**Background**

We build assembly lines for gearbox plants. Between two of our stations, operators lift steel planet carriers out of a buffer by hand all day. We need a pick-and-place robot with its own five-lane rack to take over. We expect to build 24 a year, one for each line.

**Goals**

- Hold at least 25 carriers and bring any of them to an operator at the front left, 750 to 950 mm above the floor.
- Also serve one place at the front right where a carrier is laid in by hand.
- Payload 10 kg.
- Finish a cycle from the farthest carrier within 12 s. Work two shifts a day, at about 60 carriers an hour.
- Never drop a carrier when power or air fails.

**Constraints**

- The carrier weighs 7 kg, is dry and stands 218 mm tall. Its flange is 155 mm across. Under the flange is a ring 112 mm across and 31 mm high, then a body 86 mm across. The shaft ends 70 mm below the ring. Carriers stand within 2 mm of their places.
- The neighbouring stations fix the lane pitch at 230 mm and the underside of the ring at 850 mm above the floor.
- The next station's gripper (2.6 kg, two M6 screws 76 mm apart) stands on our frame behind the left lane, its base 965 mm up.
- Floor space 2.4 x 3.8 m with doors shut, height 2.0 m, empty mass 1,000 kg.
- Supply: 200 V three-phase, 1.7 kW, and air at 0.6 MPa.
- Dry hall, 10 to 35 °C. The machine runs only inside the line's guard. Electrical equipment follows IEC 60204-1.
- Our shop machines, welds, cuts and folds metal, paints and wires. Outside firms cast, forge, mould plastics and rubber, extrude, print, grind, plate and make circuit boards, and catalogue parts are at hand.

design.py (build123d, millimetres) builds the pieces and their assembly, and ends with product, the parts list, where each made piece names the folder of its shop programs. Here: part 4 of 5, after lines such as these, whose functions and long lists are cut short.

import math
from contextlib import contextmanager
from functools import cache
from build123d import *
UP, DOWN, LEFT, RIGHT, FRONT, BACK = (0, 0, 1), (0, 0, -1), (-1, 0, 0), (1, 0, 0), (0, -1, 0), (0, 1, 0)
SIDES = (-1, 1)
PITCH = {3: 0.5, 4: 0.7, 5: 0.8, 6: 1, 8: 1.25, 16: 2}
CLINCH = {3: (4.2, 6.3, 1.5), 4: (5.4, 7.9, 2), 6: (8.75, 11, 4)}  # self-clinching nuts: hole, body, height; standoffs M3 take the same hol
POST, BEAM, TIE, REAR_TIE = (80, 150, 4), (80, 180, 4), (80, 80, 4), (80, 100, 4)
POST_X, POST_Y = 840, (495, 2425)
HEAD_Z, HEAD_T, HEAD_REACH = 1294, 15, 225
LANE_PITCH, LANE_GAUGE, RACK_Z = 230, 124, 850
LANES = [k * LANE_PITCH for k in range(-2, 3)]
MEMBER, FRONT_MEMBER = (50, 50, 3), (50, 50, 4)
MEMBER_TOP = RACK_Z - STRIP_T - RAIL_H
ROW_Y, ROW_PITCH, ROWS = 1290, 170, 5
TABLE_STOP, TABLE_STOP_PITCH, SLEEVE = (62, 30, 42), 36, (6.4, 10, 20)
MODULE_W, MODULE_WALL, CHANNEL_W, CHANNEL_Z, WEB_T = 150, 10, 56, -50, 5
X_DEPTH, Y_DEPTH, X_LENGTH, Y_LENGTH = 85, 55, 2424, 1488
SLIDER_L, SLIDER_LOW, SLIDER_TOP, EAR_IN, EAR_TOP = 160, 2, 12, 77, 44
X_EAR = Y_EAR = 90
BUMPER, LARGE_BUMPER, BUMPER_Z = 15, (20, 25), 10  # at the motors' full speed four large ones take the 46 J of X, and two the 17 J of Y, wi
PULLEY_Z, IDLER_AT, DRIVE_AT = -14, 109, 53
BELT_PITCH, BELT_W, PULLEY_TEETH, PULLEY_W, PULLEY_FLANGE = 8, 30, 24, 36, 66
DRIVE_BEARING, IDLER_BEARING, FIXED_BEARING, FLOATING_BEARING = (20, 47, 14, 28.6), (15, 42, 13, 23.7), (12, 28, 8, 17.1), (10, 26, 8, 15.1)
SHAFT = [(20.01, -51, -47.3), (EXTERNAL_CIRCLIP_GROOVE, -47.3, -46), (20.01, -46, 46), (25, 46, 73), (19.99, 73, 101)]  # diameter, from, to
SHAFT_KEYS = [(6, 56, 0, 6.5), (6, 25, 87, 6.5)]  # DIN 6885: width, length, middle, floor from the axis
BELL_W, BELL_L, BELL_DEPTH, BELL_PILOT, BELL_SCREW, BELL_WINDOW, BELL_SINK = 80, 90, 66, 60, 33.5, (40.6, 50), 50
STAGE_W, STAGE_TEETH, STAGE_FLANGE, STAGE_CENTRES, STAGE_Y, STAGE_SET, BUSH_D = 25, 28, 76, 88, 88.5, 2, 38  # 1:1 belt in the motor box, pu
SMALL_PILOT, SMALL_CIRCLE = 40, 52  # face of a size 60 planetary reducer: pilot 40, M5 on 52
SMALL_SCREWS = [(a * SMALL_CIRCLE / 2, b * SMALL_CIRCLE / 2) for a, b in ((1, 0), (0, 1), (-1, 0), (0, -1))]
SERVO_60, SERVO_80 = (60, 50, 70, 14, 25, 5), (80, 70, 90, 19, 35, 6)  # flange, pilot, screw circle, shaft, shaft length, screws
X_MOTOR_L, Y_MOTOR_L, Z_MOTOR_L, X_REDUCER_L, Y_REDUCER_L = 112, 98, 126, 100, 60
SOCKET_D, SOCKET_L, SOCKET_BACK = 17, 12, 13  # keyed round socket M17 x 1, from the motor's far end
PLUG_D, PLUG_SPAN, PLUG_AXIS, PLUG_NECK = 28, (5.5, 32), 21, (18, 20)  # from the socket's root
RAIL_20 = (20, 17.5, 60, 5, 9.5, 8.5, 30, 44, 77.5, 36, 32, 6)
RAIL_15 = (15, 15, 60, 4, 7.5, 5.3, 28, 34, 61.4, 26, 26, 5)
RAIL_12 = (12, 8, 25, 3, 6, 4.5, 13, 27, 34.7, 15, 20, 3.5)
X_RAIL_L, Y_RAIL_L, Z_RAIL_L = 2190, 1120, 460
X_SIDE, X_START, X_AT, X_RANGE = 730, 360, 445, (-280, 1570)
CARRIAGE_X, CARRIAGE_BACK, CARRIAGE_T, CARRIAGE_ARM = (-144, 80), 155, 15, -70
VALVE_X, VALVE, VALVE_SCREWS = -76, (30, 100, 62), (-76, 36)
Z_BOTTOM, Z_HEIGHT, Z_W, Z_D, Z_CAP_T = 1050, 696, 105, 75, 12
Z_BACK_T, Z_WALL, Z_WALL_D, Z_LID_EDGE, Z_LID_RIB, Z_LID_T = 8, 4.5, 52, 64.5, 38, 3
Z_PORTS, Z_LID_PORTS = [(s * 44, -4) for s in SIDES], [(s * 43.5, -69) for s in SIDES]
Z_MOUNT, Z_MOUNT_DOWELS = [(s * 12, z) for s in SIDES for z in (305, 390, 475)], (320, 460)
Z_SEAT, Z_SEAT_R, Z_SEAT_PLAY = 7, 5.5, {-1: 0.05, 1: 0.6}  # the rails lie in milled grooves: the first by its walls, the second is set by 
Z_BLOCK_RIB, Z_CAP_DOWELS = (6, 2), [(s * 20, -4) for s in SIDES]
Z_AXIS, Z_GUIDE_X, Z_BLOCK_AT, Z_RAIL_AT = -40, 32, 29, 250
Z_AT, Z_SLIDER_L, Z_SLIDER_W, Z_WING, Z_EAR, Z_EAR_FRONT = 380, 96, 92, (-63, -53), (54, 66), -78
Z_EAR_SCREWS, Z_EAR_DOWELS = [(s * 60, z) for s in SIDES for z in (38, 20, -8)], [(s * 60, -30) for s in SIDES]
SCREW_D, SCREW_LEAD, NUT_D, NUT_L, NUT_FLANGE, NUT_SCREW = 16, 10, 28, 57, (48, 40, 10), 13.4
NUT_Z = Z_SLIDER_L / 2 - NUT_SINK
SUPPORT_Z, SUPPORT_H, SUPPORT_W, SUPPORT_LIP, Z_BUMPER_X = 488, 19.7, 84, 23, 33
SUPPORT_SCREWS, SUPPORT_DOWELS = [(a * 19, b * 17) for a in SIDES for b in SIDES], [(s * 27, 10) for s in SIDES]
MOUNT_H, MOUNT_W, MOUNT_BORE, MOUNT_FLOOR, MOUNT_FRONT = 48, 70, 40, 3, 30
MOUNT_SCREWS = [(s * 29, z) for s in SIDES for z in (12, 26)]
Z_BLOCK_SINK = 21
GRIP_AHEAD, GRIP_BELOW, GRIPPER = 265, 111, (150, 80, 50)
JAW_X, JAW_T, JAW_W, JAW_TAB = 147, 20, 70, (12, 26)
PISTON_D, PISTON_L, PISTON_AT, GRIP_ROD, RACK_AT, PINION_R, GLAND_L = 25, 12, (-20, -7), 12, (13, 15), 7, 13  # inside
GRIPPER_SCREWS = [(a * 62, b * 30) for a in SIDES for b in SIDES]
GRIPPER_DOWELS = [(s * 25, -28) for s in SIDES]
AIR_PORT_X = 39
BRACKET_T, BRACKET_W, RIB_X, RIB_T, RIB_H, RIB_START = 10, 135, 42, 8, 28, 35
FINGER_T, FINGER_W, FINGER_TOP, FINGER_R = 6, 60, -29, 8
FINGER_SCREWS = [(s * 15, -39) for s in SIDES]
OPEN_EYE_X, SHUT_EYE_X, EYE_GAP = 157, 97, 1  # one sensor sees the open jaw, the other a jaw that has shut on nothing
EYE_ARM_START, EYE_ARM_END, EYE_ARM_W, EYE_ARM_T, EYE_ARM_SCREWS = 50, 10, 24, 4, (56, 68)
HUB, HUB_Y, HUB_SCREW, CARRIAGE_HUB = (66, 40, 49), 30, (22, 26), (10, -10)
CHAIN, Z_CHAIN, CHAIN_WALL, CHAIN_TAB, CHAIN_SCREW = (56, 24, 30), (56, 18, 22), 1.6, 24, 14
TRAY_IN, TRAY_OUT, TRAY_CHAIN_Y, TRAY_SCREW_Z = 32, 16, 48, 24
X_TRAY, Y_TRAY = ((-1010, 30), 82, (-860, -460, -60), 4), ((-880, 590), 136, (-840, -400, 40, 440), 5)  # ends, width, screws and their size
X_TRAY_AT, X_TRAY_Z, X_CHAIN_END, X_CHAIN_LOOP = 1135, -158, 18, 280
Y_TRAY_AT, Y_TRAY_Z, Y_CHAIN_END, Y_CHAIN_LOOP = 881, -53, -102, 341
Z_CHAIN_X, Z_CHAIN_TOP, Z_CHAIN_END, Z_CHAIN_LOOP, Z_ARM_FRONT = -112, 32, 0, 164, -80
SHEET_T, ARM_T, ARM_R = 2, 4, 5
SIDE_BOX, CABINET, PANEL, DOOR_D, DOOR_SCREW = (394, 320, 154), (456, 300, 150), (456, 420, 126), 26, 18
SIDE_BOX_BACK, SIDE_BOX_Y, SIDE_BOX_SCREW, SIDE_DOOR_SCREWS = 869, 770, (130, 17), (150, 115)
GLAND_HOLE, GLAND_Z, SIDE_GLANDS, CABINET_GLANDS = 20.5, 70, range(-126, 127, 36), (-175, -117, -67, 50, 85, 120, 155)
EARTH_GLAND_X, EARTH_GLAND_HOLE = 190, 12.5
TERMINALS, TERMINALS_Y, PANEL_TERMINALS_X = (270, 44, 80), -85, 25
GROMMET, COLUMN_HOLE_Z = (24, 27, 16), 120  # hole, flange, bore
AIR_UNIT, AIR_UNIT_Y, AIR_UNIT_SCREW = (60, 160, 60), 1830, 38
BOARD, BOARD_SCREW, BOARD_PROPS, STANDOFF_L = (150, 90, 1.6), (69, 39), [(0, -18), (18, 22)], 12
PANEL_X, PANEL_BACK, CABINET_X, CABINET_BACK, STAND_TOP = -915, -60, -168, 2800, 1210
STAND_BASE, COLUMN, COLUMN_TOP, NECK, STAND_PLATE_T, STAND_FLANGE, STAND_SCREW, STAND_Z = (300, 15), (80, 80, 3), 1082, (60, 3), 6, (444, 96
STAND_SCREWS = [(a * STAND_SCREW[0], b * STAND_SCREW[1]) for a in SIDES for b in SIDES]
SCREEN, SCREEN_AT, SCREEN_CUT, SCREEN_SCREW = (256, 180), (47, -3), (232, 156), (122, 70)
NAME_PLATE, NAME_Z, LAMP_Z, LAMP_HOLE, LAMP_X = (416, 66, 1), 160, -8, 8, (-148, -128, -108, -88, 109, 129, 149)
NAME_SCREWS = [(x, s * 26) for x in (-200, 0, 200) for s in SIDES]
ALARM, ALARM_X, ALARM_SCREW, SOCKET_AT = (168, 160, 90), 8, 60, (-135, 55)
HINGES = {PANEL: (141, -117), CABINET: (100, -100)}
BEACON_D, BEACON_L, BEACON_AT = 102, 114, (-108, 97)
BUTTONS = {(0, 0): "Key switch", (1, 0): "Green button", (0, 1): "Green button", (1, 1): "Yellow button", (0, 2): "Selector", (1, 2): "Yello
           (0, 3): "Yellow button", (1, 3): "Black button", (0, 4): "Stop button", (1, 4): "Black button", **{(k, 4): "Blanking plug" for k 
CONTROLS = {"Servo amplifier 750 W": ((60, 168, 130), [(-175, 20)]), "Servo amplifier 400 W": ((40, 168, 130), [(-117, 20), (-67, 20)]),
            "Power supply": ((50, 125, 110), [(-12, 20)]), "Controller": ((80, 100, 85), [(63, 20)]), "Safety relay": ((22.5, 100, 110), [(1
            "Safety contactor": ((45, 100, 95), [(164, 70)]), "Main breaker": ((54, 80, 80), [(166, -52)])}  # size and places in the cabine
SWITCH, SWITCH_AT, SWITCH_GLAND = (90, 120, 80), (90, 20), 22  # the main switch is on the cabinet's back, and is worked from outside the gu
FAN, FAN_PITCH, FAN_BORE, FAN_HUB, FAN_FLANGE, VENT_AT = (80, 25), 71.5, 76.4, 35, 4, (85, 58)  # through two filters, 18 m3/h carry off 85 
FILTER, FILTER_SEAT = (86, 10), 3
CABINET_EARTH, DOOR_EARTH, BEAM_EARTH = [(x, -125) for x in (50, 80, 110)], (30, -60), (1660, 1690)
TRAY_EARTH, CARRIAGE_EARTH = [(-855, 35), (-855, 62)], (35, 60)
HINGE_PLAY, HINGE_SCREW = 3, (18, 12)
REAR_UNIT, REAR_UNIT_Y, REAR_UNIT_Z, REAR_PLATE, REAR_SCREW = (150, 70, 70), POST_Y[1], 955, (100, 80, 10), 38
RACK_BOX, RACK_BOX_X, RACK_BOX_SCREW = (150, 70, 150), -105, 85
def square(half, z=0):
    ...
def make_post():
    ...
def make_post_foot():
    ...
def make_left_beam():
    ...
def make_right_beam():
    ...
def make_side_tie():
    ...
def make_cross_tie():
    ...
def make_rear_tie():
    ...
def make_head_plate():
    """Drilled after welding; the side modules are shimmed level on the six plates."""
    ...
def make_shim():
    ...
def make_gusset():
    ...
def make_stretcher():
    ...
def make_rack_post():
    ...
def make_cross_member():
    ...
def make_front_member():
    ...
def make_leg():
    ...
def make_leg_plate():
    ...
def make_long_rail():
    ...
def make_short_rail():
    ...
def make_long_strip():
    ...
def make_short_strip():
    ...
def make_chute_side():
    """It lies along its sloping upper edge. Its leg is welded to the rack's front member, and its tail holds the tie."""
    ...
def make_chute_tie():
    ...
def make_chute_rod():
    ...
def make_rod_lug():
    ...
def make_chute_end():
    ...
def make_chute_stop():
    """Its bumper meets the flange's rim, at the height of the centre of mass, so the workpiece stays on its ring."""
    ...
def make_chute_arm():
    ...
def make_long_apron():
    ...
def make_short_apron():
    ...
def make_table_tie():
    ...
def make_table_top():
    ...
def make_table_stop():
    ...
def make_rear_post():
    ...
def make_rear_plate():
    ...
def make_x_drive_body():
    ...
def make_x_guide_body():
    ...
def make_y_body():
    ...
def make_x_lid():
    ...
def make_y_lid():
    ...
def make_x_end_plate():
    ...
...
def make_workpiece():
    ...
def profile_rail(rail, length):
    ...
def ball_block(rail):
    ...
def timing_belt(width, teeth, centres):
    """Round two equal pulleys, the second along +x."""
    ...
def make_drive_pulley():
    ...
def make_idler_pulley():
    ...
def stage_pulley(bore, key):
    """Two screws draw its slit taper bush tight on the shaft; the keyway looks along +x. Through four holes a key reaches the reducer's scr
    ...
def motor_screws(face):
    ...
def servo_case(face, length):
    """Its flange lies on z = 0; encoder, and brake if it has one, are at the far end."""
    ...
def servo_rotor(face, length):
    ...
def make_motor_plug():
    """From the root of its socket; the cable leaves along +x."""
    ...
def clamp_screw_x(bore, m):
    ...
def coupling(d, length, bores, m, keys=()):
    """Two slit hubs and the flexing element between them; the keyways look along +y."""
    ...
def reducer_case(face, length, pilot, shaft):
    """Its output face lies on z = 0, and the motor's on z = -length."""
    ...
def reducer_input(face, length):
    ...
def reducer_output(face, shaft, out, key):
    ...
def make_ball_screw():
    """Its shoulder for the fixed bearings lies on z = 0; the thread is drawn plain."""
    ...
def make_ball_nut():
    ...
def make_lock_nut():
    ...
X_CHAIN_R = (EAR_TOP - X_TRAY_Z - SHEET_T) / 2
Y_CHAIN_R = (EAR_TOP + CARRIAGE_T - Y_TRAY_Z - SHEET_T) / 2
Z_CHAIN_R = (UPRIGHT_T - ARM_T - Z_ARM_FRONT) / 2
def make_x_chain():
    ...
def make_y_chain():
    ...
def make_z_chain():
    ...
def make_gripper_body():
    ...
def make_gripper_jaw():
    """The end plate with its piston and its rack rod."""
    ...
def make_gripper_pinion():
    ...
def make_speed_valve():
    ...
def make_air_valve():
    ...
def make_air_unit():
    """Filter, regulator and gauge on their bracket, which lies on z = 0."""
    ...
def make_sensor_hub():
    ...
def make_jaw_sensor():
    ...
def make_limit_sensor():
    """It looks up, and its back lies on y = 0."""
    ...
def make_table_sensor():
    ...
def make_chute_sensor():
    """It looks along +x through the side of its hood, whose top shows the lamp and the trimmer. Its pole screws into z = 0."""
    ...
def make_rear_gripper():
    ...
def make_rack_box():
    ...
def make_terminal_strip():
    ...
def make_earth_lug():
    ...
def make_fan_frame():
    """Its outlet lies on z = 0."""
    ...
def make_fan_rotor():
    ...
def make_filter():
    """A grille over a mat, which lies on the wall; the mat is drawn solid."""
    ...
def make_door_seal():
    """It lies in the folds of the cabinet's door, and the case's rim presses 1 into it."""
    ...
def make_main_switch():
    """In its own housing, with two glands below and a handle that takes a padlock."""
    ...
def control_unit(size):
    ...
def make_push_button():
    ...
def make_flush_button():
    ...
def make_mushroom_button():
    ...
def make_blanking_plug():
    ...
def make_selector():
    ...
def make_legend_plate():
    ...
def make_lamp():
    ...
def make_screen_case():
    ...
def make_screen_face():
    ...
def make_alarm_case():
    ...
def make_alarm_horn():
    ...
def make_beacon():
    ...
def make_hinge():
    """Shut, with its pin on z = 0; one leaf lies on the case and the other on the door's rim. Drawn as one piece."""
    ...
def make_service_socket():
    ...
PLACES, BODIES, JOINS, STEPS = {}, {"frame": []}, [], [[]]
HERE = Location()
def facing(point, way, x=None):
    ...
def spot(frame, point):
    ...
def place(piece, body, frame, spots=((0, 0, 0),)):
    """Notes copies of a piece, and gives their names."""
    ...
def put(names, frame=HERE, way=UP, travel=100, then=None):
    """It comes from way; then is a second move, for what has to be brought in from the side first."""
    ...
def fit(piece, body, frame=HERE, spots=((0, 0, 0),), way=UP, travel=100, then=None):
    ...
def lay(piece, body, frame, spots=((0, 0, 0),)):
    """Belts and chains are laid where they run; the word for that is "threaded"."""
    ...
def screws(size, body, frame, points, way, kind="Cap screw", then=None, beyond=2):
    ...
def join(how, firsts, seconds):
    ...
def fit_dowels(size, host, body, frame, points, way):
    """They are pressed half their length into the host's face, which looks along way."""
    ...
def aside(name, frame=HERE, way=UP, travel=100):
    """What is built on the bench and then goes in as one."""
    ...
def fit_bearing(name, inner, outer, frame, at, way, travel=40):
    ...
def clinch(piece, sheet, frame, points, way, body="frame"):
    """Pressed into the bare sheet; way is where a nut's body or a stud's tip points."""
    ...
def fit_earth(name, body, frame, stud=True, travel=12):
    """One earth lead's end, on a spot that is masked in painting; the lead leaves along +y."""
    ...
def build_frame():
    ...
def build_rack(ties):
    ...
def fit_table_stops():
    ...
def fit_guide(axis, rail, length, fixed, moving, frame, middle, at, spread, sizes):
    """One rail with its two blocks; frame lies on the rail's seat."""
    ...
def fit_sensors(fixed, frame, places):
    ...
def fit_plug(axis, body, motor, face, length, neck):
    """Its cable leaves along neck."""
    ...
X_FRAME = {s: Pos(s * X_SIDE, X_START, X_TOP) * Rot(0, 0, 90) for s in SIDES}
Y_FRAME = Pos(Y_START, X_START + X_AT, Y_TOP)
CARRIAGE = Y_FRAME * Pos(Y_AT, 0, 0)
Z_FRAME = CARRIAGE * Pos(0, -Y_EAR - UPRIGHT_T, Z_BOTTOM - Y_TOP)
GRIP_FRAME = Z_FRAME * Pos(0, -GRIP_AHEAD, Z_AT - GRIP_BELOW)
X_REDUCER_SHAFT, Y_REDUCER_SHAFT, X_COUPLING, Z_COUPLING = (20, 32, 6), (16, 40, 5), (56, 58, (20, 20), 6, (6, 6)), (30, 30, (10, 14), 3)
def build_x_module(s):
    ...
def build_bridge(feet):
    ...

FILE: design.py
def build_z_module():
    frame = Z_FRAME
    with aside("Z body", frame, FRONT):
        fit_dowels("4x10", fit("Z body", "carriage", frame), "carriage", frame, [(x, y, Z_CAP_T) for x, y in Z_CAP_DOWELS], DOWN)
        for s in SIDES:
            fit_guide("Z", RAIL_12, Z_RAIL_L, "carriage", "slider", frame * facing((s * Z_GUIDE_X, -Z_SEAT, 0), FRONT, UP), Z_RAIL_AT, Z_AT, Z_BLOCK_AT, "M3x10")
    screws("M6x20", "carriage", frame, [(x, -Z_BACK_T, z) for x, z in Z_MOUNT], FRONT)
    axis, ride = frame * Pos(0, Z_AXIS, 0), frame * Pos(0, 0, Z_AT)
    shoulder, top = MOUNT_Z - 2 * FIXED_BEARING[2], MOUNT_Z + MOUNT_H
    with aside("Z drive", frame, FRONT):
        put((screw := place("Ball screw", "Z screw", axis, [(0, 0, shoulder)])) + place("Ball nut", "slider", axis, [(0, 0, Z_AT + NUT_Z)]))
        runner = fit("Z slider", "slider", ride, way=DOWN, travel=450)
        fit_dowels("5x12", runner, "slider", ride, [(x, Z_EAR_FRONT, z) for x, z in Z_EAR_DOWELS], FRONT)
        screws("M5x20", "slider", axis, square(NUT_SCREW, Z_AT + NUT_Z + NUT_FLANGE[2]), UP, "Button screw")
        # The screw's upper end is still bare, and stands on the press's anvil
        join("press", fit_bearing("Floating bearing", "Z screw", "carriage", axis, (0, 0, Z_CAP_T - FLOATING_BEARING[2]), DOWN, 15)[0], screw)
        support = fit("Fixed support", "carriage", axis, [(0, 0, SUPPORT_Z)])
        fit_dowels("4x10", support, "carriage", axis, [(x, y, SUPPORT_Z + SUPPORT_H) for x, y in SUPPORT_DOWELS], UP)
        fit("Bumper", "carriage", axis, [facing((Z_BUMPER_X, 0, SUPPORT_Z), DOWN)], DOWN, 12)
        for k in range(2):
            inner, outer = fit_bearing("Fixed bearing", "Z screw", "carriage", axis, (0, 0, shoulder + k * FIXED_BEARING[2]), UP, 50)
            join("press", inner, screw)
            join("press", outer, support)
        fit("Lock nut", "Z screw", axis, [(0, 0, MOUNT_Z)])
        fit("Motor mount", "carriage", axis, [(0, 0, MOUNT_Z)])
        screws("M4x20", "carriage", axis, [(x, y, SUPPORT_Z + 8) for x, y in SUPPORT_SCREWS], DOWN, then=(0, -90, 0), beyond=10)
        hub = axis * Pos(0, 0, MOUNT_Z + 10) * Rot(0, 0, 180)
        clamp = fit("Z coupling", "Z screw", hub)
        motor = axis * facing((0, 0, top), DOWN, FRONT)
        put(place("Z motor case", "carriage", motor) + (rotor := place("Z motor rotor", "Z screw", motor)))
        screws("M5x16", "carriage", motor, [(x, y, -8) for x, y, _ in motor_screws(SERVO_60)], DOWN)
        screws("M3x10", "Z screw", hub, [(clamp_screw_x(14, 3), 3, z) for z in (6.5, 23.5)], BACK)
        join("clamp", clamp, screw + rotor)
    screws("M5x50", "carriage", frame, [(x, -Z_BACK_T - 43, MOUNT_Z + z) for x, z in MOUNT_SCREWS], FRONT)
    screws("M3x25", "slider", ride, [(x, Z_WING[0] + Z_BLOCK_SINK, z) for z, x in block_screws(RAIL_12, Z_BLOCK_AT, SIDES, Z_GUIDE_X)], FRONT)
    with aside("Z bottom cap", frame, DOWN, 30):
        fit("Z bottom cap", "carriage", frame)
        fit("Bumper", "carriage", axis, [(Z_BUMPER_X, 0, Z_CAP_T)], UP, 12)
    fit("Z lid", "carriage", frame, way=FRONT)
    fit("Z top cap", "carriage", frame, [(0, 0, Z_HEIGHT - Z_CAP_T)])
    for z, way in ((0, DOWN), (Z_HEIGHT, UP)):
        screws("M4x20", "carriage", frame, [(x, y, z) for x, y in Z_PORTS + Z_LID_PORTS], way, "Button screw")
    fit_plug("Z", "carriage", motor, SERVO_60, Z_MOTOR_L, DOWN)
    fit_sensors("carriage", frame * facing((Z_W / 2, -Z_WALL_D, 0), FRONT, DOWN), [-z for z in Z_SENSORS])
    fit("Z chain arm", "slider", ride, way=LEFT, travel=20)
    screws("M4x10", "slider", ride, [(-Z_EAR[1] - ARM_T, sum(Z_WING) / 2, s * 14) for s in SIDES], LEFT, "Button screw")


JAWS = {"right jaw": GRIP_FRAME, "left jaw": GRIP_FRAME * Rot(0, 0, 180)}


def fit_hub(body, frame, x, y, z):
    fit("Sensor hub", body, frame, [(x, y, z)])
    screws("M4x12", body, frame, [(*p, z + 4) for p in hub_screws(x, y)], UP)


def build_gripper():
    frame, shelf = GRIP_FRAME, SHELF_Z + BRACKET_T
    with aside("gripper bracket", frame, FRONT):
        plates = fit("Bracket back", "slider", frame) + fit("Bracket shelf", "slider", frame, way=FRONT)
        join("weld", plates[:1], plates[1:])
        join("weld", plates, fit("Bracket rib", "slider", frame, [(s * RIB_X, 0, 0) for s in SIDES]))
        fit_dowels("5x12", plates[1:], "slider", frame, [(x, y, SHELF_Z) for x, y in GRIPPER_DOWELS], DOWN)
    screws("M5x20", "slider", frame, [(x, BRACKET_FRONT, GRIP_BELOW + z) for x, z in Z_EAR_SCREWS], FRONT)
    jaws = [place("Gripper jaw", body, at)[0] for body, at in JAWS.items()]
    put(place("Gripper body", "slider", frame) + jaws + place("Gripper pinion", "pinion", frame, [(0, 0, RACK_AT[1])]), frame, DOWN)
    screws("M6x20", "slider", frame, [(x, y, shelf) for x, y in GRIPPER_SCREWS], UP)
    fit("Speed valve", "slider", frame, [facing((s * AIR_PORT_X, -GRIPPER[1] / 2, 0), FRONT, RIGHT) for s in SIDES], FRONT, 10)
    fit_hub("slider", frame, 0, HUB_Y, shelf)
    for (body, at), arm, x in zip(JAWS.items(), ("Open sensor arm", "Shut sensor arm"), (OPEN_EYE_X, SHUT_EYE_X)):
        fit("Finger", body, at, way=DOWN)
        screws("M6x16", body, at, [(JAW_X - FINGER_T, y, z) for y, z in FINGER_SCREWS], LEFT)
        with aside(f"{body} sensor", at):
            fit("Jaw sensor", "slider", at, [(x, 0, SHELF_Z + EYE_GAP)])
            fit("Sensor nut", "slider", at, [(x, 0, shelf + EYE_ARM_T)], DOWN, 30)
            fit(arm, "slider", at, [(0, 0, shelf)], DOWN, 30)
            fit("Sensor nut", "slider", at, [(x, 0, shelf - 4)], DOWN, 20)
        screws("M4x10", "slider", at, [(k, 0, shelf + EYE_ARM_T) for k in EYE_ARM_SCREWS], UP)


AIR_FRAME = facing((-POST_X - BEAM[0] / 2, AIR_UNIT_Y, HEAD_Z - BEAM[1] / 2), LEFT, FRONT)
X_LOOP = X_FRAME[-1] * Pos(X_CHAIN_LOOP, X_CHAIN_Y, EAR_TOP + CHAIN[1] / 2 - X_CHAIN_R)
Y_LOOP = Y_FRAME * Pos(Y_CHAIN_LOOP, Y_CHAIN_Y, EAR_TOP + CARRIAGE_T + CHAIN[1] / 2 - Y_CHAIN_R)
Z_LOOP = Z_FRAME * facing((Z_CHAIN_X, Z_ARM_FRONT - Z_CHAIN[1] / 2 + Z_CHAIN_R, Z_CHAIN_LOOP), FRONT, UP)


def fit_chains():
    trays = (("frame", X_FRAME[-1] * Pos(X_TRAY_AT, X_CHAIN_Y - TRAY_CHAIN_Y, X_TRAY_Z)), ("bridge", Y_FRAME * Pos(Y_TRAY_AT, MODULE_W / 2, Y_TRAY_Z)))
    for (body, tray), piece, (_, _, places, m), studs in zip(trays, ("X chain tray", "Y chain tray"), (X_TRAY, Y_TRAY), ([], TRAY_EARTH)):
        with aside(piece, tray, BACK):
            sheet = fit(piece, body, tray)
            clinch("nut M4", sheet, tray, [(0, TRAY_CHAIN_Y + s * CHAIN_SCREW, 0) for s in SIDES], DOWN, body)
            if studs:
                clinch("stud M4x10", sheet, tray, [(x, y, 0) for x, y in studs], UP, body)
        screws(f"M{m}x{2 * m - 2}", body, tray, [(x, SHEET_T, TRAY_SCREW_Z) for x in places], BACK, "Button screw")
        for name, (x, y), turn in zip(("bridge in", "bridge out"), studs, (90, 0)):
            fit_earth(name, body, tray * Pos(x, y, SHEET_T) * Rot(0, 0, turn))
    for name, y, turn in zip(("frame out", "frame in"), BEAM_EARTH, (0, 180)):
        fit_earth(name, "frame", AIR_FRAME * Pos(AIR_UNIT_Y - y, 0, 0) * Rot(0, 0, turn), stud=False)
    fit_earth("carriage", "carriage", CARRIAGE * Pos(*CARRIAGE_EARTH, EAR_TOP + CARRIAGE_T), stud=False)
    fit("Air unit", "frame", AIR_FRAME)
    screws("M4x8", "frame", AIR_FRAME, [(s * AIR_UNIT_SCREW, 0, 3) for s in SIDES], UP, "Button screw")
    arm, ride = X_FRAME[-1] * Pos(X_AT, 0, 0), Z_FRAME * Pos(0, 0, Z_AT)
    fit("X chain arm", "bridge", arm, way=BACK)
    screws("M5x12", "bridge", arm, [(s * 20, X_EAR + ARM_T, 22) for s in SIDES], BACK, "Button screw")
    fit("Z chain plate", "carriage", CARRIAGE, way=FRONT, travel=20)
    screws("M4x10", "carriage", CARRIAGE, [(Z_CHAIN_X + s * 22, -Y_EAR - ARM_T, EAR_TOP + CARRIAGE_T / 2) for s in SIDES], FRONT, "Button screw")
    fit_hub("carriage", CARRIAGE, *CARRIAGE_HUB, EAR_TOP + CARRIAGE_T)
    fit("Air valve", "carriage", CARRIAGE, [(VALVE_X, 0, EAR_TOP + CARRIAGE_T)])
    screws("M4x12", "carriage", CARRIAGE, [(VALVE_X, y, EAR_TOP + CARRIAGE_T + 4) for y in VALVE_SCREWS], UP)
    tabs = [(body, tray * Pos(0, TRAY_CHAIN_Y, SHEET_T)) for body, tray in trays]
    ends = {"X": (X_LOOP, tabs[0], ("bridge", arm * Pos(X_CHAIN_END, X_CHAIN_Y, EAR_TOP))),
            "Y": (Y_LOOP, tabs[1], ("carriage", CARRIAGE * Pos(Y_CHAIN_END, Y_CHAIN_Y, EAR_TOP + CARRIAGE_T))),
            "Z": (Z_LOOP, ("carriage", CARRIAGE * facing((Z_CHAIN_X, -Y_EAR - ARM_T, Z_CHAIN_TOP), FRONT, UP)), ("slider", ride * facing((Z_CHAIN_X, Z_ARM_FRONT, Z_CHAIN_END), FRONT, UP)))}
    for axis, (loop, fixed, moving) in ends.items():
        lay(f"{axis} chain", fixed[0], loop)
        for body, tab in (fixed, moving):
            screws("M4x6", body, tab, [(0, s * CHAIN_SCREW, CHAIN_WALL) for s in SIDES], UP, "Button screw")


SIDE_BOXES = {s: facing((s * SIDE_BOX_BACK, SIDE_BOX_Y, HEAD_Z - BEAM[1] - SIDE_BOX[1] / 2), (-s, 0, 0), (0, -s, 0)) for s in SIDES}
CABINET_FRAME = facing((CABINET_X, CABINET_BACK, STAND_TOP + CABINET[1] / 2), FRONT, RIGHT)
PANEL_FRAME = facing((PANEL_X, PANEL_BACK, STAND_TOP + PANEL[1] / 2), FRONT, RIGHT)


def fit_glands(frame, size, places, piece="Cable gland", lock="Gland nut", spare=0):
    spots = [facing((x, -size[1] / 2, GLAND_Z), FRONT) for x in places]
    if spare:
        fit("Gland plug", "frame", frame, [spots.pop() for _ in range(spare)], FRONT, 15)
    fit(piece, "frame", frame, spots, FRONT, 15)
    fit(lock, "frame", frame, [facing((x, SHEET_T - size[1] / 2, GLAND_Z), BACK) for x in places], BACK, 15, then=(0, 0, size[2]))


def fit_terminals(frame):
    fit("Terminal strip", "frame", frame, [(0, TERMINALS_Y, SHEET_T)], travel=160)
    fit("Nut M4", "frame", frame, [(x, y, SHEET_T + 3) for x, y in TERMINAL_SCREWS], travel=160)


def door_frame(frame, size):
    return frame * Pos(0, 0, size[2] + 2 * SHEET_T)


def hang_door(frame, size):
    screws("M4x8", "frame", frame, [(x - SHEET_T, y, z) for x, y, z in door_screws(size)], LEFT, "Button screw")
    fit("Hinge", "frame", frame, [(size[0] / 2, y, hinge_depth(size)) for y in HINGES[size]], RIGHT, 20)
    for screw, leaf in zip(("M4x12", "M4x6"), SIDES):
        screws(screw, "frame", frame, hinge_screws(size, 2 * SHEET_T + HINGE_PLAY, leaf), RIGHT, "Button screw")


def build_stand(frame, size, case, studs, outer_studs=()):
    x, y, _ = spot(frame, (0, 0, STAND_Z))
    stack = [("Stand base", 0), ("Column", STAND_BASE[1]), ("Column cap", COLUMN_TOP), ("Neck", COLUMN_TOP + STAND_PLATE_T), ("Stand flange", STAND_TOP - STAND_PLATE_T)]
    names = [fit(piece, "frame", spots=[(x, y, z)])[0] for piece, z in stack]
    JOINS.extend([a, b, "weld"] for a, b in zip(names, names[1:]))
    join("snap", fit("Grommet", "frame", spots=[facing((x, y + COLUMN[1] / 2, STAND_BASE[1] + COLUMN_HOLE_Z), BACK)], way=BACK, travel=10), names[1:2])
    with aside(case, frame, BACK):
        sheet = fit(case, "frame", frame)
        clinch("stud M4x10", sheet, frame, [(x, y, 0) for x, y in studs], UP)
        if outer_studs:
            clinch("stud M4x10", sheet, frame, [(x, y, SHEET_T) for x, y in outer_studs], DOWN)
        clinch("nut M4", sheet, frame, [(x + SHEET_T, y, z) for x, y, z in door_screws(size)], RIGHT)
        clinch("nut M4", sheet, frame, hinge_screws(size, -SHEET_T, -1), LEFT)
        clinch("nut M6", sheet, frame, [(x, SHEET_T - size[1] / 2, STAND_Z + z) for x, z in STAND_SCREWS], BACK)
    screws("M6x12", "frame", frame, [(x, -STAND_PLATE_T - size[1] / 2, STAND_Z + z) for x, z in STAND_SCREWS], FRONT, "Button screw")


def build_side_box(s):
    frame = SIDE_BOXES[s]
    with aside(f"side box {s}", frame, DOWN, 200):
        box = fit("Side box", "frame", frame)
        clinch("stud M4x10", box, frame, [(x, y, 0) for x, y in TERMINAL_SCREWS], UP)
        clinch("standoff M3x12", box, frame, [(x, y, 0) for x, y in BOARD_SCREWS], UP)
        fit_glands(frame, SIDE_BOX, SIDE_GLANDS, spare=2 * (s > 0))
        fit_terminals(frame)
        fit("Terminal board", "frame", frame, [(0, 0, STANDOFF_L)])
        screws("M3x6", "frame", frame, [(x, y, STANDOFF_L + BOARD[2]) for x, y in BOARD_SCREWS], UP, "Button screw")
    screws("M4x6", "frame", frame, [(x, y - SHEET_T, z) for x, y, z in SIDE_BOX_SCREWS], FRONT, "Button screw", then=(0, 0, SIDE_BOX[2]))
    with aside(f"side door {s}", frame, travel=30):
        door = fit("Side door", "frame", frame, [Pos(0, 0, SIDE_BOX[2]) * Rot(0, 180, 0)])
        for way, points in side_door_screws(2 * SHEET_T, SIDE_BOX[2] - DOOR_SCREW).items():
            clinch("nut M4", door, frame, points, -Vector(way))
    for way, points in side_door_screws(0, SIDE_BOX[2] - DOOR_SCREW).items():
        screws("M4x8", "frame", frame, points, way, "Button screw")


SWITCH_FRAME = CABINET_FRAME * Pos(*SWITCH_AT, 0) * Rot(0, 180, 0)


def build_cabinet():
    frame, door = CABINET_FRAME, door_frame(CABINET_FRAME, CABINET) * Rot(0, 180, 0)
    build_stand(frame, CABINET, "Cabinet", CABINET_STUDS, SWITCH_STUDS)
    fit("Main switch", "frame", SWITCH_FRAME, travel=20)
    fit("Nut M4", "frame", frame, [facing((x, y, -3), DOWN) for x, y in SWITCH_STUDS], DOWN, 12)
    fit_glands(frame, CABINET, CABINET_GLANDS)
    fit_glands(frame, CABINET, [EARTH_GLAND_X], "Earth gland", "Earth gland nut")
    fan = frame * facing((CABINET[0] / 2 - SHEET_T, *VENT_AT), LEFT, BACK)
    put(place("Fan frame", "frame", fan) + place("Fan rotor", "frame", fan), fan, travel=40, then=(0, -CABINET[2], 0))
    for s, size, behind in zip(SIDES, ("M4x10", "M4x35"), (0, FAN[1])):
        vent = frame * VENTS[s].location
        fit("Filter", "frame", vent, travel=20)
        screws(size, "frame", vent, square(FAN_PITCH / 2, FILTER_SEAT), UP, "Button screw", beyond=FILTER[1] + 2)
        fit("Nut M4", "frame", vent, [facing(p, DOWN) for p in square(FAN_PITCH / 2, -SHEET_T - behind)], DOWN, 12, then=(0, s * CABINET[2], 0))
    for name, at, turn in zip(("to door", "mains", "to frame"), CABINET_EARTH, (0, 0, -90)):
        fit_earth(name, "frame", frame * Pos(*at, SHEET_T) * Rot(0, 0, turn), travel=160)
    for piece, (_, places) in CONTROLS.items():
        fit(piece, "frame", frame, [(x, y, SHEET_T) for x, y in places], travel=160)
        fit("Nut M4", "frame", frame, [(x, y, SHEET_T + 3) for x, y in CONTROL_STUDS[piece]], travel=160)
    with aside("cabinet door", frame, travel=30):
        stud = door * Pos(-DOOR_EARTH[0], DOOR_EARTH[1], 0)
        sheet = fit("Cabinet door", "frame", door)
        clinch("stud M4x10", sheet, stud, [(0, 0, 0)], UP)
        join("glue", fit("Door seal", "frame", door, [(-HINGE_PLAY / 2, 0, SHEET_T)], travel=30), sheet)
        clinch("nut M4", sheet, frame, hinge_screws(CABINET, HINGE_PLAY, 1), LEFT)
        fit_earth("door", "frame", stud * Pos(0, 0, SHEET_T) * Rot(0, 0, 180))
    hang_door(frame, CABINET)


def build_panel():
    frame, (w, h, d) = PANEL_FRAME, PANEL
    build_stand(frame, PANEL, "Panel case", [(PANEL_TERMINALS_X + x, y) for x, y in TERMINAL_SCREWS])
    alarm = frame * Pos(ALARM_X, h / 2, STAND_Z)
    put(place("Alarm case", "frame", alarm) + place("Alarm horn", "frame", alarm, [(0, 88, ALARM[2] / 2)]) + place("Beacon", "frame", alarm, [facing((*BEACON_AT, 0), LEFT)]))
    screws("M5x8", "frame", alarm, [(s * ALARM_SCREW, -SHEET_T, 0) for s in SIDES], FRONT, "Button screw")
    fit("Service socket", "frame", frame, [(w / 2, *SOCKET_AT)], RIGHT, 20)
    screws("M4x8", "frame", frame, [(w / 2 - SHEET_T, SOCKET_AT[0] + s * 35, SOCKET_AT[1]) for s in SIDES], LEFT, "Button screw", then=(0, 0, d))
    fit_terminals(frame * Pos(PANEL_TERMINALS_X, 0, 0))
    door = door_frame(frame, PANEL)
    with aside("panel door", door, travel=60):
        sheet = fit("Panel door", "frame", door, [Rot(0, 180, 0)])
        clinch("nut M4", sheet, frame, hinge_screws(PANEL, HINGE_PLAY, 1), LEFT)
        clinch("nut M3", sheet, door, [(x, NAME_Z + y, -SHEET_T) for x, y in NAME_SCREWS], DOWN)
        put(place("Screen case", "frame", door, [(*SCREEN_AT, 0)]) + place("Screen face", "frame", door, [(*SCREEN_AT, 0)]), door)
        screws("M4x8", "frame", door, [(SCREEN_AT[0] + x, SCREEN_AT[1] + y, -SHEET_T) for x, y in SCREEN_SCREWS], DOWN, "Button screw", beyond=60)
        fit("Legend plate", "frame", door, [(*button_at(*at), 0) for at, piece in BUTTONS.items() if piece != "Blanking plug"])
        for piece in dict.fromkeys(BUTTONS.values()):
            fit(piece, "frame", door, [(*button_at(*at), 0 if piece == "Blanking plug" else 0.5) for at in BUTTONS if BUTTONS[at] == piece])
        fit("Button nut", "frame", door, [facing((*button_at(*at), -SHEET_T), DOWN) for at in BUTTONS], DOWN)
        fit("Name plate", "frame", door, [(0, NAME_Z, 0)])
        screws("M3x6", "frame", door, [(x, NAME_Z + y, NAME_PLATE[2]) for x, y in NAME_SCREWS], UP, "Button screw")
        for piece, places in (("White lamp", LAMP_X[:3]), ("Red lamp", LAMP_X[3:])):
            fit(piece, "frame", door, [(x, NAME_Z + LAMP_Z, NAME_PLATE[2]) for x in places])
        fit("Sensor nut", "frame", door, [facing((x, NAME_Z + LAMP_Z, -SHEET_T), DOWN) for x in LAMP_X], DOWN)
    hang_door(frame, PANEL)


def load_rack():
    fit("Rack box", "frame", spots=[(RACK_BOX_X, MEMBER[0] / 2, MEMBER_TOP - MEMBER[1])], way=FRONT)
    screws("M4x8", "frame", HERE, [(RACK_BOX_X + s * RACK_BOX_SCREW, MEMBER[0] / 2, MEMBER_TOP - MEMBER[1] - 3) for s in SIDES], DOWN, "Button screw")
    fit("Rear gripper", "frame", spots=[(LANES[0], REAR_UNIT_Y, REAR_UNIT_Z + REAR_PLATE[2])], travel=30)
    screws("M6x20", "frame", HERE, [(LANES[0] + s * REAR_SCREW, REAR_UNIT_Y, REAR_UNIT_Z) for s in SIDES], DOWN)
    for lane, x in enumerate(LANES):
        for row in range(ROWS):
            if (lane, row) == (3, 0):
                fit("Workpiece", "workpiece", spots=[(x, ROW_Y, RACK_Z)], travel=160)
            else:
                join("rests", fit("Workpiece", "frame", spots=[(x, ROW_Y + row * ROW_PITCH, RACK_Z)], travel=160), [f"Long strip-{7 + 2 * lane + k}" for k in range(2)])


build_rack(build_frame())
fit_table_stops()
for side in SIDES:
    build_side_box(side)
build_bridge([build_x_module(side) for side in SIDES])
build_z_module()
build_gripper()
fit_chains()
build_cabinet()
build_panel()
load_rack()


def copies(name, piece):
    return [piece.moved(at) for at in PLACES[name]]


if __name__ == "__main__":
    assembly = Compound(children=[
        *copies("Post foot", make_post_foot()),  # Post foot
        *copies("Post", make_post()),  # Post
        *copies("Left beam", make_left_beam()),  # Left beam
        *copies("Side tie", make_side_tie()),  # Side tie
        *copies("Right beam", make_right_beam()),  # Right beam
        *copies("Cross tie", make_cross_tie()),  # Cross tie
        *copies("Rear tie", make_rear_tie()),  # Rear tie
        *copies("Head plate", make_head_plate()),  # Head plate
        *copies("Gusset", make_gusset()),  # Gusset
        *copies("Stretcher", make_stretcher()),  # Stretcher
        *copies("Rack post", make_rack_post()),  # Rack post
        *copies("Cross member", make_cross_member()),  # Cross member
        *copies("Long rail", make_long_rail()),  # Long rail
        *copies("Short rail", make_short_rail()),  # Short rail
        *copies("Front member", make_front_member()),  # Front member
        *copies("Leg", make_leg()),  # Leg
        *copies("Leg plate", make_leg_plate()),  # Leg plate
        *copies("Chute side", make_chute_side()),  # Chute side
        *copies("Chute tie", make_chute_tie()),  # Chute tie
        *copies("Chute end", make_chute_end()),  # Chute end
        *copies("Chute arm", make_chute_arm()),  # Chute arm
        *copies("Rear post", make_rear_post()),  # Rear post
        *copies("Rear plate", make_rear_plate()),  # Rear plate
        *copies("Table tie", make_table_tie()),  # Table tie
        *copies("Long apron", make_long_apron()),  # Long apron
        *copies("Short apron", make_short_apron()),  # Short apron
        *copies("Table top", make_table_top()),  # Table top
        *copies("Levelling foot", make_levelling_foot()),  # Levelling foot
        *copies("Nut M16", nut(16, 24, 14.8)),  # Nut M16
        *copies("Long strip", make_long_strip()),  # Long strip
        *copies("Short strip", make_short_strip()),  # Short strip
        *copies("Chute rod", make_chute_rod()),  # Chute rod
        *copies("Rod lug", make_rod_lug()),  # Rod lug
        *copies("Chute stop", make_chute_stop()),  # Chute stop
        *copies("Large bumper", bumper(*LARGE_BUMPER, 6, 10)),  # Large bumper
        *copies("Chute sensor", make_chute_sensor()),  # Chute sensor
        *copies("Table stop", make_table_stop()),  # Table stop
        *copies("Sleeve", ring(*SLEEVE)),  # Sleeve
        *copies("Table sensor", make_table_sensor()),  # Table sensor
        *copies("Side box", make_side_box()),  # Side box
        *copies("Clinch stud M4x10", make_clinch_stud()),  # Clinch stud M4x10
        *copies("Clinch standoff M3x12", ring(3, CLINCH[3][0], STANDOFF_L)),  # Clinch standoff M3x12
        *copies("Cable gland", cable_gland(20, 24, 13)),  # Cable gland
        *copies("Gland nut", nut(20, 26, 6)),  # Gland nut
        *copies("Terminal strip", make_terminal_strip()),  # Terminal strip
        *copies("Nut M4", nut(4, 7, 3.2)),  # Nut M4
        *copies("Terminal board", make_terminal_board()),  # Terminal board
        *copies("Side door", make_side_door()),  # Side door
        *copies("Clinch nut M4", clinch_nut(4)),  # Clinch nut M4
        *copies("Gland plug", make_gland_plug()),  # Gland plug
        *copies("Shim", make_shim()),  # Shim
        *copies("X drive body", make_x_drive_body()),  # X drive body
        *copies("X rail", profile_rail(RAIL_20, X_RAIL_L)),  # X rail
        *copies("X block", ball_block(RAIL_20)),  # X block
        *copies("X slider", make_x_slider()),  # X slider
        *copies("Stop block", make_stop_block()),  # Stop block
        *copies("Drive housing", make_drive_housing()),  # Drive housing
        *copies("Drive pulley", make_drive_pulley()),  # Drive pulley
        *copies("Drive shaft", make_drive_shaft()),  # Drive shaft
        *copies("Drive bearing inner ring", inner_ring(DRIVE_BEARING)),  # Drive bearing inner ring
        *copies("Drive bearing outer ring", outer_ring(DRIVE_BEARING)),  # Drive bearing outer ring
        *copies("Key 6x56", parallel_key(*SHAFT_KEYS[0][:2])),  # Key 6x56
        *copies("Circlip", make_external_circlip_ring()),  # Circlip
        *copies("Bearing cap", make_bearing_cap()),  # Bearing cap
        *copies("Idler pulley", make_idler_pulley()),  # Idler pulley
        *copies("Idler bearing inner ring", inner_ring(IDLER_BEARING)),  # Idler bearing inner ring
        *copies("Idler bearing outer ring", outer_ring(IDLER_BEARING)),  # Idler bearing outer ring
        *copies("Idler fork", make_idler_fork()),  # Idler fork
        *copies("Shim ring", ring(15, 21, 1.5)),  # Shim ring
        *copies("Idler axle", make_idler_axle()),  # Idler axle
        *copies("Tension block", make_tension_block()),  # Tension block
        *copies("Nut M6", nut(6, 10, 5.2)),  # Nut M6
        *copies("Belt clamp", make_belt_clamp()),  # Belt clamp
        *copies("X belt", timing_belt(BELT_W, PULLEY_TEETH, X_LENGTH + DRIVE_AT - IDLER_AT)),  # X belt
        *copies("Clamp cap", make_clamp_cap()),  # Clamp cap
        *copies("Key 6x25", parallel_key(*SHAFT_KEYS[1][:2])),  # Key 6x25
        *copies("Coupling housing", make_coupling_housing()),  # Coupling housing
        *copies("X coupling", coupling(*X_COUPLING)),  # X coupling
        *copies("X reducer input", reducer_input(SERVO_80, X_REDUCER_L)),  # X reducer input
        *copies("X reducer case", reducer_case(SERVO_80, X_REDUCER_L, BELL_PILOT, X_REDUCER_SHAFT[0])),  # X reducer case
        *copies("X reducer output", reducer_output(SERVO_80, *X_REDUCER_SHAFT)),  # X reducer output
        *copies("X motor rotor", servo_rotor(SERVO_80, X_MOTOR_L)),  # X motor rotor
        *copies("X motor case", servo_case(SERVO_80, X_MOTOR_L)),  # X motor case
        *copies("Motor plug", make_motor_plug()),  # Motor plug
        *copies("Pulley cover", make_pulley_cover()),  # Pulley cover
        *copies("Coupling cover", make_coupling_cover()),  # Coupling cover
        *copies("Limit sensor", make_limit_sensor()),  # Limit sensor
        *copies("X end plate", make_x_end_plate()),  # X end plate
        *copies("End cover", make_end_cover()),  # End cover
        *copies("X lid", make_x_lid()),  # X lid

        *copies("Bridge foot", make_bridge_foot()),  # Bridge foot
        *copies("X guide body", make_x_guide_body()),  # X guide body
        *copies("Y body", make_y_body()),  # Y body
        *copies("Y rail", profile_rail(RAIL_15, Y_RAIL_L)),  # Y rail
        *copies("Y block", ball_block(RAIL_15)),  # Y block
        *copies("Y slider", make_y_slider()),  # Y slider
        *copies("Y belt", timing_belt(BELT_W, PULLEY_TEETH, Y_LENGTH + DRIVE_AT - IDLER_AT)),  # Y belt
        *copies("Motor plate", make_motor_plate()),  # Motor plate
        *copies("Y reducer input", reducer_input(SERVO_60, Y_REDUCER_L)),  # Y reducer input
        *copies("Y reducer case", reducer_case(SERVO_60, Y_REDUCER_L, SMALL_PILOT, Y_REDUCER_SHAFT[0])),  # Y reducer case
        *copies("Y reducer output", reducer_output(SERVO_60, *Y_REDUCER_SHAFT)),  # Y reducer output
        *copies("Y motor rotor", servo_rotor(SERVO_60, Y_MOTOR_L)),  # Y motor rotor
        *copies("Y motor case", servo_case(SERVO_60, Y_MOTOR_L)),  # Y motor case
        *copies("Shaft pulley", stage_pulley(SHAFT[-1][0], SHAFT_KEYS[1][0])),  # Shaft pulley
        *copies("Reducer pulley", stage_pulley(*Y_REDUCER_SHAFT[::2])),  # Reducer pulley
        *copies("Motor belt", timing_belt(STAGE_W, STAGE_TEETH, STAGE_CENTRES)),  # Motor belt
        *copies("Y end plate", make_y_end_plate()),  # Y end plate
        *copies("Y lid", make_y_lid()),  # Y lid
        *copies("Motor box", make_motor_box()),  # Motor box
        *copies("Motor box wall", make_motor_box_wall()),  # Motor box wall
        *copies("Carriage plate", make_carriage_plate()),  # Carriage plate
        *copies("Upright plate", make_upright_plate()),  # Upright plate
        *copies("Z body", make_z_body()),  # Z body
        *copies("Z rail", profile_rail(RAIL_12, Z_RAIL_L)),  # Z rail
        *copies("Z block", ball_block(RAIL_12)),  # Z block
        *copies("Ball screw", make_ball_screw()),  # Ball screw
        *copies("Ball nut", make_ball_nut()),  # Ball nut
        *copies("Z slider", make_z_slider()),  # Z slider
        *copies("Fixed support", make_fixed_support()),  # Fixed support
        *copies("Bumper", bumper(BUMPER, BUMPER, 4, 9)),  # Bumper
        *copies("Fixed bearing inner ring", inner_ring(FIXED_BEARING)),  # Fixed bearing inner ring
        *copies("Fixed bearing outer ring", outer_ring(FIXED_BEARING)),  # Fixed bearing outer ring
        *copies("Lock nut", make_lock_nut()),  # Lock nut
        *copies("Motor mount", make_motor_mount()),  # Motor mount
        *copies("Z coupling", coupling(*Z_COUPLING)),  # Z coupling
        *copies("Z motor case", servo_case(SERVO_60, Z_MOTOR_L)),  # Z motor case
        *copies("Z motor rotor", servo_rotor(SERVO_60, Z_MOTOR_L)),  # Z motor rotor
        *copies("Floating bearing inner ring", inner_ring(FLOATING_BEARING)),  # Floating bearing inner ring
        *copies("Floating bearing outer ring", outer_ring(FLOATING_BEARING)),  # Floating bearing outer ring
        *copies("Z bottom cap", make_z_bottom_cap()),  # Z bottom cap
        *copies("Z lid", make_z_lid()),  # Z lid
        *copies("Z top cap", make_z_top_cap()),  # Z top cap
        *copies("Z chain arm", make_z_chain_arm()),  # Z chain arm
        *copies("Bracket back", make_bracket_back()),  # Bracket back
        *copies("Bracket shelf", make_bracket_shelf()),  # Bracket shelf
        *copies("Bracket rib", make_bracket_rib()),  # Bracket rib
        *copies("Gripper jaw", make_gripper_jaw()),  # Gripper jaw
        *copies("Gripper body", make_gripper_body()),  # Gripper body
        *copies("Gripper pinion", make_gripper_pinion()),  # Gripper pinion
        *copies("Speed valve", make_speed_valve()),  # Speed valve
        *copies("Sensor hub", make_sensor_hub()),  # Sensor hub
        *copies("Finger", make_finger()),  # Finger
        *copies("Jaw sensor", make_jaw_sensor()),  # Jaw sensor
        *copies("Sensor nut", nut(8, 12, 4)),  # Sensor nut
        *copies("Open sensor arm", make_open_sensor_arm()),  # Open sensor arm
        *copies("Shut sensor arm", make_shut_sensor_arm()),  # Shut sensor arm
        *copies("X chain tray", make_x_chain_tray()),  # X chain tray
        *copies("Y chain tray", make_y_chain_tray()),  # Y chain tray
        *copies("Toothed washer", ring(4.3, 8, 0.5)),  # Toothed washer
        *copies("Earth lug", make_earth_lug()),  # Earth lug
        *copies("Air unit", make_air_unit()),  # Air unit
        *copies("X chain arm", make_x_chain_arm()),  # X chain arm
        *copies("Z chain plate", make_z_chain_plate()),  # Z chain plate
        *copies("Air valve", make_air_valve()),  # Air valve
        *copies("X chain", make_x_chain()),  # X chain
        *copies("Y chain", make_y_chain()),  # Y chain
        *copies("Z chain", make_z_chain()),  # Z chain
        *copies("Stand base", make_stand_base()),  # Stand base
        *copies("Column", make_column()),  # Column
        *copies("Column cap", make_column_cap()),  # Column cap
        *copies("Neck", make_neck()),  # Neck
        *copies("Stand flange", make_stand_flange()),  # Stand flange
        *copies("Grommet", grommet(GROMMET, COLUMN[2])),  # Grommet
        *copies("Cabinet", make_cabinet()),  # Cabinet
        *copies("Clinch nut M6", clinch_nut(6)),  # Clinch nut M6
        *copies("Main switch", make_main_switch()),  # Main switch
        *copies("Earth gland", cable_gland(12, 15, 6.5)),  # Earth gland
        *copies("Earth gland nut", nut(12, 17, 5)),  # Earth gland nut
        *copies("Fan frame", make_fan_frame()),  # Fan frame
        *copies("Fan rotor", make_fan_rotor()),  # Fan rotor
        *copies("Filter", make_filter()),  # Filter
        *copies("Servo amplifier 750 W", control_unit(CONTROLS["Servo amplifier 750 W"][0])),  # Servo amplifier 750 W
        *copies("Servo amplifier 400 W", control_unit(CONTROLS["Servo amplifier 400 W"][0])),  # Servo amplifier 400 W
        *copies("Power supply", control_unit(CONTROLS["Power supply"][0])),  # Power supply
        *copies("Controller", control_unit(CONTROLS["Controller"][0])),  # Controller
        *copies("Safety relay", control_unit(CONTROLS["Safety relay"][0])),  # Safety relay
        *copies("Safety contactor", control_unit(CONTROLS["Safety contactor"][0])),  # Safety contactor
        *copies("Main breaker", control_unit(CONTROLS["Main breaker"][0])),  # Main breaker
        *copies("Cabinet door", make_cabinet_door()),  # Cabinet door
        *copies("Door seal", make_door_seal()),  # Door seal
        *copies("Panel case", make_panel_case()),  # Panel case
        *copies("Alarm case", make_alarm_case()),  # Alarm case
        *copies("Alarm horn", make_alarm_horn()),  # Alarm horn
        *copies("Beacon", make_beacon()),  # Beacon
        *copies("Service socket", make_service_socket()),  # Service socket
        *copies("Panel door", make_panel_door()),  # Panel door
        *copies("Clinch nut M3", clinch_nut(3)),  # Clinch nut M3
        *copies("Screen case", make_screen_case()),  # Screen case
        *copies("Screen face", make_screen_face()),  # Screen face
        *copies("Legend plate", make_legend_plate()),  # Legend plate
        *copies("Key switch", make_selector()),  # Key switch
        *copies("Green button", make_push_button()),  # Green button
        *copies("Yellow button", make_push_button()),  # Yellow button
        *copies("Selector", make_selector()),  # Selector
        *copies("Black button", make_push_button()),  # Black button
        *copies("Stop button", make_mushroom_button()),  # Stop button
        *copies("Blanking plug", make_blanking_plug()),  # Blanking plug
        *copies("Start button", make_flush_button()),  # Start button
        *copies("Button nut", nut(22, 28, 6)),  # Button nut
        *copies("Name plate", make_name_plate()),  # Name plate
        *copies("White lamp", make_lamp()),  # White lamp
        *copies("Red lamp", make_lamp()),  # Red lamp
        *copies("Hinge", make_hinge()),  # Hinge
        *copies("Rack box", make_rack_box()),  # Rack box
        *copies("Rear gripper", make_rear_gripper()),  # Rear gripper
        *copies("Workpiece", make_workpiece()),  # Workpiece
        *copies("Button screw M3x6", button_screw(3, 6)),  # Button screw M3x6
        *copies("Button screw M3x8", button_screw(3, 8)),  # Button screw M3x8
        *copies("Button screw M4x6", button_screw(4, 6)),  # Button screw M4x6
        *copies("Button screw M4x8", button_screw(4, 8)),  # Button screw M4x8
        *copies("Button screw M4x10", button_screw(4, 10)),  # Button screw M4x10
        *copies("Button screw M4x12", button_screw(4, 12)),  # Button screw M4x12
        *copies("Button screw M4x20", button_screw(4, 20)),  # Button screw M4x20
        *copies("Button screw M4x35", button_screw(4, 35)),  # Button screw M4x35
        *copies("Button screw M5x8", button_screw(5, 8)),  # Button screw M5x8
        *copies("Button screw M5x12", button_screw(5, 12)),  # Button screw M5x12
        *copies("Button screw M5x16", button_screw(5, 16)),  # Button screw M5x16
        *copies("Button screw M5x20", button_screw(5, 20)),  # Button screw M5x20
        *copies("Button screw M6x12", button_screw(6, 12)),  # Button screw M6x12
        *copies("Cap screw M3x10", cap_screw(3, 10)),  # Cap screw M3x10
        *copies("Cap screw M3x12", cap_screw(3, 12)),  # Cap screw M3x12
        *copies("Cap screw M3x25", cap_screw(3, 25)),  # Cap screw M3x25
        *copies("Cap screw M4x10", cap_screw(4, 10)),  # Cap screw M4x10
        *copies("Cap screw M4x12", cap_screw(4, 12)),  # Cap screw M4x12
        *copies("Cap screw M4x16", cap_screw(4, 16)),  # Cap screw M4x16
        *copies("Cap screw M4x20", cap_screw(4, 20)),  # Cap screw M4x20
        *copies("Cap screw M5x10", cap_screw(5, 10)),  # Cap screw M5x10
        *copies("Cap screw M5x16", cap_screw(5, 16)),  # Cap screw M5x16
        *copies("Cap screw M5x20", cap_screw(5, 20)),  # Cap screw M5x20
        *copies("Cap screw M5x25", cap_screw(5, 25)),  # Cap screw M5x25
        *copies("Cap screw M5x50", cap_screw(5, 50)),  # Cap screw M5x50
        *copies("Cap screw M6x16", cap_screw(6, 16)),  # Cap screw M6x16
        *copies("Cap screw M6x20", cap_screw(6, 20)),  # Cap screw M6x20
        *copies("Cap screw M6x25", cap_screw(6, 25)),  # Cap screw M6x25
        *copies("Cap screw M6x40", cap_screw(6, 40)),  # Cap screw M6x40
        *copies("Cap screw M6x50", cap_screw(6, 50)),  # Cap screw M6x50
        *copies("Cap screw M8x20", cap_screw(8, 20)),  # Cap screw M8x20
        *copies("Cap screw M8x25", cap_screw(8, 25)),  # Cap screw M8x25
        *copies("Flange screw M5x16", flange_screw(5, 16)),  # Flange screw M5x16
        *copies("Flange screw M6x30", flange_screw(6, 30)),  # Flange screw M6x30
        *copies("Set screw M4x6", set_screw(4, 6)),  # Set screw M4x6
        *copies("Set screw M5x5", set_screw(5, 5)),  # Set screw M5x5
        *copies("Dowel pin 4x10", dowel_pin(4, 10)),  # Dowel pin 4x10
        *copies("Dowel pin 5x12", dowel_pin(5, 12)),  # Dowel pin 5x12
        *copies("Dowel pin 6x16", dowel_pin(6, 16)),  # Dowel pin 6x16
        *copies("Dowel pin 8x20", dowel_pin(8, 20)),  # Dowel pin 8x20
    ])

    GREEN, GREY, PALE, DARK, BLUE = "#6c9f84 paint", "#66788a paint", "#9096a3 paint", "black plastic", "#2a66c4 plastic"
    MADE = [
        ("mild steel S235", GREEN, "Post, Post foot, Left beam, Right beam, Side tie, Cross tie, Rear tie, Head plate, Gusset, Stretcher, Rack post, Cross member, Front member, Leg, Leg plate, "
         "Long rail, Short rail, Chute side, Chute tie, Chute end, Chute arm, Long apron, Short apron, Table tie, Table top, Rear post, Rear plate, Bracket back, Bracket shelf, Bracket rib"),
        ("mild steel S235", GREY, "Stand base, Column, Column cap, Neck, Stand flange"),
        ("mild steel S235", "zinc steel", "Finger, Bearing cap, Open sensor arm, Shut sensor arm"),
        ("mild steel S235", "#b09a5c zinc steel", "Chute stop"),
        ("mild steel S235", PALE, "X chain arm, Z chain arm, Z chain plate"),
        ("steel DC01", GREY, "Side box, Side door, Cabinet, Cabinet door, Panel case, Panel door"),
        ("steel DC01", PALE, "Motor box, Motor box wall, X chain tray, Y chain tray, End cover, Pulley cover, Coupling cover"),
        ("stainless steel 304", "stainless steel", "Chute rod, Rod lug, Shim"),
        ("steel C45", "bright steel", "Drive shaft, Idler axle"),
        ("aluminium 6063-T6", "anodised aluminium", "X drive body, X guide body, Y body, X lid, Y lid, Z body, Z lid"),
        ("aluminium 6061-T6", "anodised aluminium", "X end plate, X slider, Y slider, Belt clamp, Clamp cap, Stop block, Tension block, Idler fork, Drive housing, Coupling housing, "
         "Motor plate, Bridge foot, Carriage plate, Upright plate, Z slider, Fixed support, Motor mount"),
        ("aluminium 6061-T6", PALE, "Y end plate, Z top cap, Z bottom cap"),
        ("aluminium 5052-H32", "anodised aluminium", "Name plate"),
        ("acetal (POM)", BLUE, "Long strip, Short strip, Table stop"),
        ("FR4", "green plastic", "Terminal board"),
    ]

    def thread(male, d, pitch, points, way, length):
        return [{"male": male, "d": d, "pitch": pitch, "from": list(p), "to": list(Vector(p) - Vector(way) * length)} for p in points]

    def female(m, points, way, depth):
        return thread(False, m, PITCH[m], points, way, depth)

    def unit(name, material, finish, grams, threads=(), **more):
        return {"bought": name, "material": material, "finish": finish, "grams": grams, "threads": list(threads), **more}

    def guide(axis, rail, length, grams):
        name = f"profile rail with ball blocks, size {rail[0]}, {length} long"
        holes_in_block = female(rail[3], [(a * rail[9] / 2, b * rail[10] / 2, rail[6]) for a in SIDES for b in SIDES], UP, rail[11])
        return {f"{axis} rail": unit(name, "bearing steel", "ground steel", grams[0]), f"{axis} block": unit(name, "bearing steel", "ground steel", grams[1], holes_in_block)}

    def bearing(piece, name, grams):
        return {f"{piece} inner ring": unit(name, "bearing steel", "bright steel", 0.3 * grams), f"{piece} outer ring": unit(name, "bearing steel", "bright steel", 0.7 * grams)}

    def servo(axis, name, face, length, grams):
        socket = thread(True, SOCKET_D, 1, [(face[0] / 2 + SOCKET_L, 0, SOCKET_BACK - length)], RIGHT, 9)
        return {f"{axis} motor case": unit(name, "aluminium", "black paint", 0.75 * grams, socket), f"{axis} motor rotor": unit(name, "steel", "bright steel", 0.25 * grams)}

    def reducer(axis, name, face, length, grams, threads=()):
        to_motor = female(face[5], [(x, y, -length) for x, y, _ in motor_screws(face)], DOWN, 14)
        return {f"{axis} reducer case": unit(name, "steel", "grey steel", 0.8 * grams, [*to_motor, *threads]),
                f"{axis} reducer input": unit(name, "steel", "bright steel", 0.1 * grams, female(4, [(clamp_screw_x(face[3], 4), 0, 13 - length)], BACK, 10)),
                f"{axis} reducer output": unit(name, "steel", "bright steel", 0.1 * grams)}

    def hub_threads(d, length, bores, m, keys=()):
        return female(m, [(clamp_screw_x(bores[1], m), 0, z) for z in (length / 4 - 1, length * 3 / 4 + 1)], BACK, d / 3)

    def button(name, colour):
        return unit(f"{name}, 22 mm", "PA6", f"{colour} plastic", 45, thread(True, 22, 1, [(0, 0, 0)], UP, 34))

    STANDARD = {"Cap screw": "ISO4762", "Button screw": "ISO7380", "Set screw": "ISO4026", "Nut": "ISO4032", "Clinch nut": "CLINCH", "Clinch stud": "STUD", "Clinch standoff": "STANDOFF", "Dowel pin": "ISO2338"}
    BALL_SCREW, AIR_GRIPPER = "ball screw and nut 16 x 10, thread 480 long, 10.8 kN", "wide parallel air gripper, two cylinders of bore 25, rack and pinion, stroke 110"
    AXIAL_FAN = "axial fan 80 x 80 x 25, 24 V 2.4 W, 64 m3/h"
    ALARM_UNIT, TOUCH_SCREEN, M8_FINE = "alarm unit with horn and amber beacon, 24 V 15 W", "touch screen 24 V 12 W", thread(True, 8, 1, [(0, 0, 0)], UP, 20)
    BOUGHT = {
        **{name: {"bought": f"{STANDARD[kind]} {size}"} for name in PLACES for kind, _, size in [name.rpartition(" ")] if kind in STANDARD},
        **{f"Flange screw M{m}x{length}": unit(f"button head screw with flange ISO 7380-2 M{m}x{length}", "steel", "zinc steel", grams, thread(True, m, PITCH[m], [(0, 0, 0)], UP, length))
           for m, length, grams in ((5, 16, 3.5), (6, 30, 8))},
        "Sleeve": unit("steel spacer sleeve 10 x 6.4 x 20", "steel", "zinc steel", 7),
        **guide("X", RAIL_20, X_RAIL_L, (4830, 300)), **guide("Y", RAIL_15, Y_RAIL_L, (1620, 180)), **guide("Z", RAIL_12, Z_RAIL_L, (300, 34)),
        **bearing("Drive bearing", "sealed ball bearing 6204, 20 x 47 x 14", 106), **bearing("Idler bearing", "sealed ball bearing 6302, 15 x 42 x 13", 82),
        **bearing("Fixed bearing", "angular contact ball bearing 7001, 12 x 28 x 8", 21), **bearing("Floating bearing", "sealed ball bearing 6000, 10 x 26 x 8", 19),
        **servo("X", "AC servo motor 200 V 750 W, 2.39 N m, 3000 rpm, 17-bit absolute encoder", SERVO_80, X_MOTOR_L, 2800),
        **servo("Y", "AC servo motor 200 V 400 W, 1.27 N m, 3000 rpm, 17-bit absolute encoder", SERVO_60, Y_MOTOR_L, 1400),
        **servo("Z", "AC servo motor 200 V 400 W, 1.27 N m, 3000 rpm, 17-bit absolute encoder, 24 V spring brake 1.3 N m", SERVO_60, Z_MOTOR_L, 1800),
        "Motor plug": unit("angled keyed hybrid plug M17 with coupling nut, 20 A peak", "zinc", PALE, 60, thread(False, SOCKET_D, 1, [(0, 0, SOCKET_L)], UP, SOCKET_L - PLUG_SPAN[0])),
        **reducer("X", "planetary reducer size 80, 10:1, keyed shaft, 70 N m peak", SERVO_80, X_REDUCER_L, 2400),
        **reducer("Y", "planetary reducer size 60, 10:1, keyed shaft 16, 40 N m peak, 1530 N radial", SERVO_60, Y_REDUCER_L, 900, female(5, [(x, y, 0) for x, y in SMALL_SCREWS], UP, 10)),
        "X coupling": unit("backlash-free jaw coupling 56 x 58 with keyed clamp hubs, bores 20, 60 N m, 120 N m peak", "aluminium", "aluminium", 300, hub_threads(*X_COUPLING)),
        "Z coupling": unit("disc coupling 30 x 30 with clamp hubs, bores 10 and 14, 5 N m", "aluminium", "aluminium", 45, hub_threads(*Z_COUPLING)),
        "Ball screw": unit(BALL_SCREW, "bearing steel", "bright steel", 740, thread(True, 12, 1, [(0, 0, 25)], UP, 10)),
        "Ball nut": unit(BALL_SCREW, "bearing steel", "grey steel", 241),
        "Lock nut": unit("bearing lock nut M12 x 1", "steel", "blackened steel", 9, thread(False, 12, 1, [(0, 0, 8)], UP, 8)),
        # The X and Y belts are cut from the roll, and their ends meet in the clamp; they are drawn endless
        "X belt": unit("timing belt HTD 8M, 30 wide, steel cords, 616 teeth", "rubber", "black rubber", 900, flexible=True),
        "Y belt": unit("timing belt HTD 8M, 30 wide, steel cords, 382 teeth", "rubber", "black rubber", 560, flexible=True),
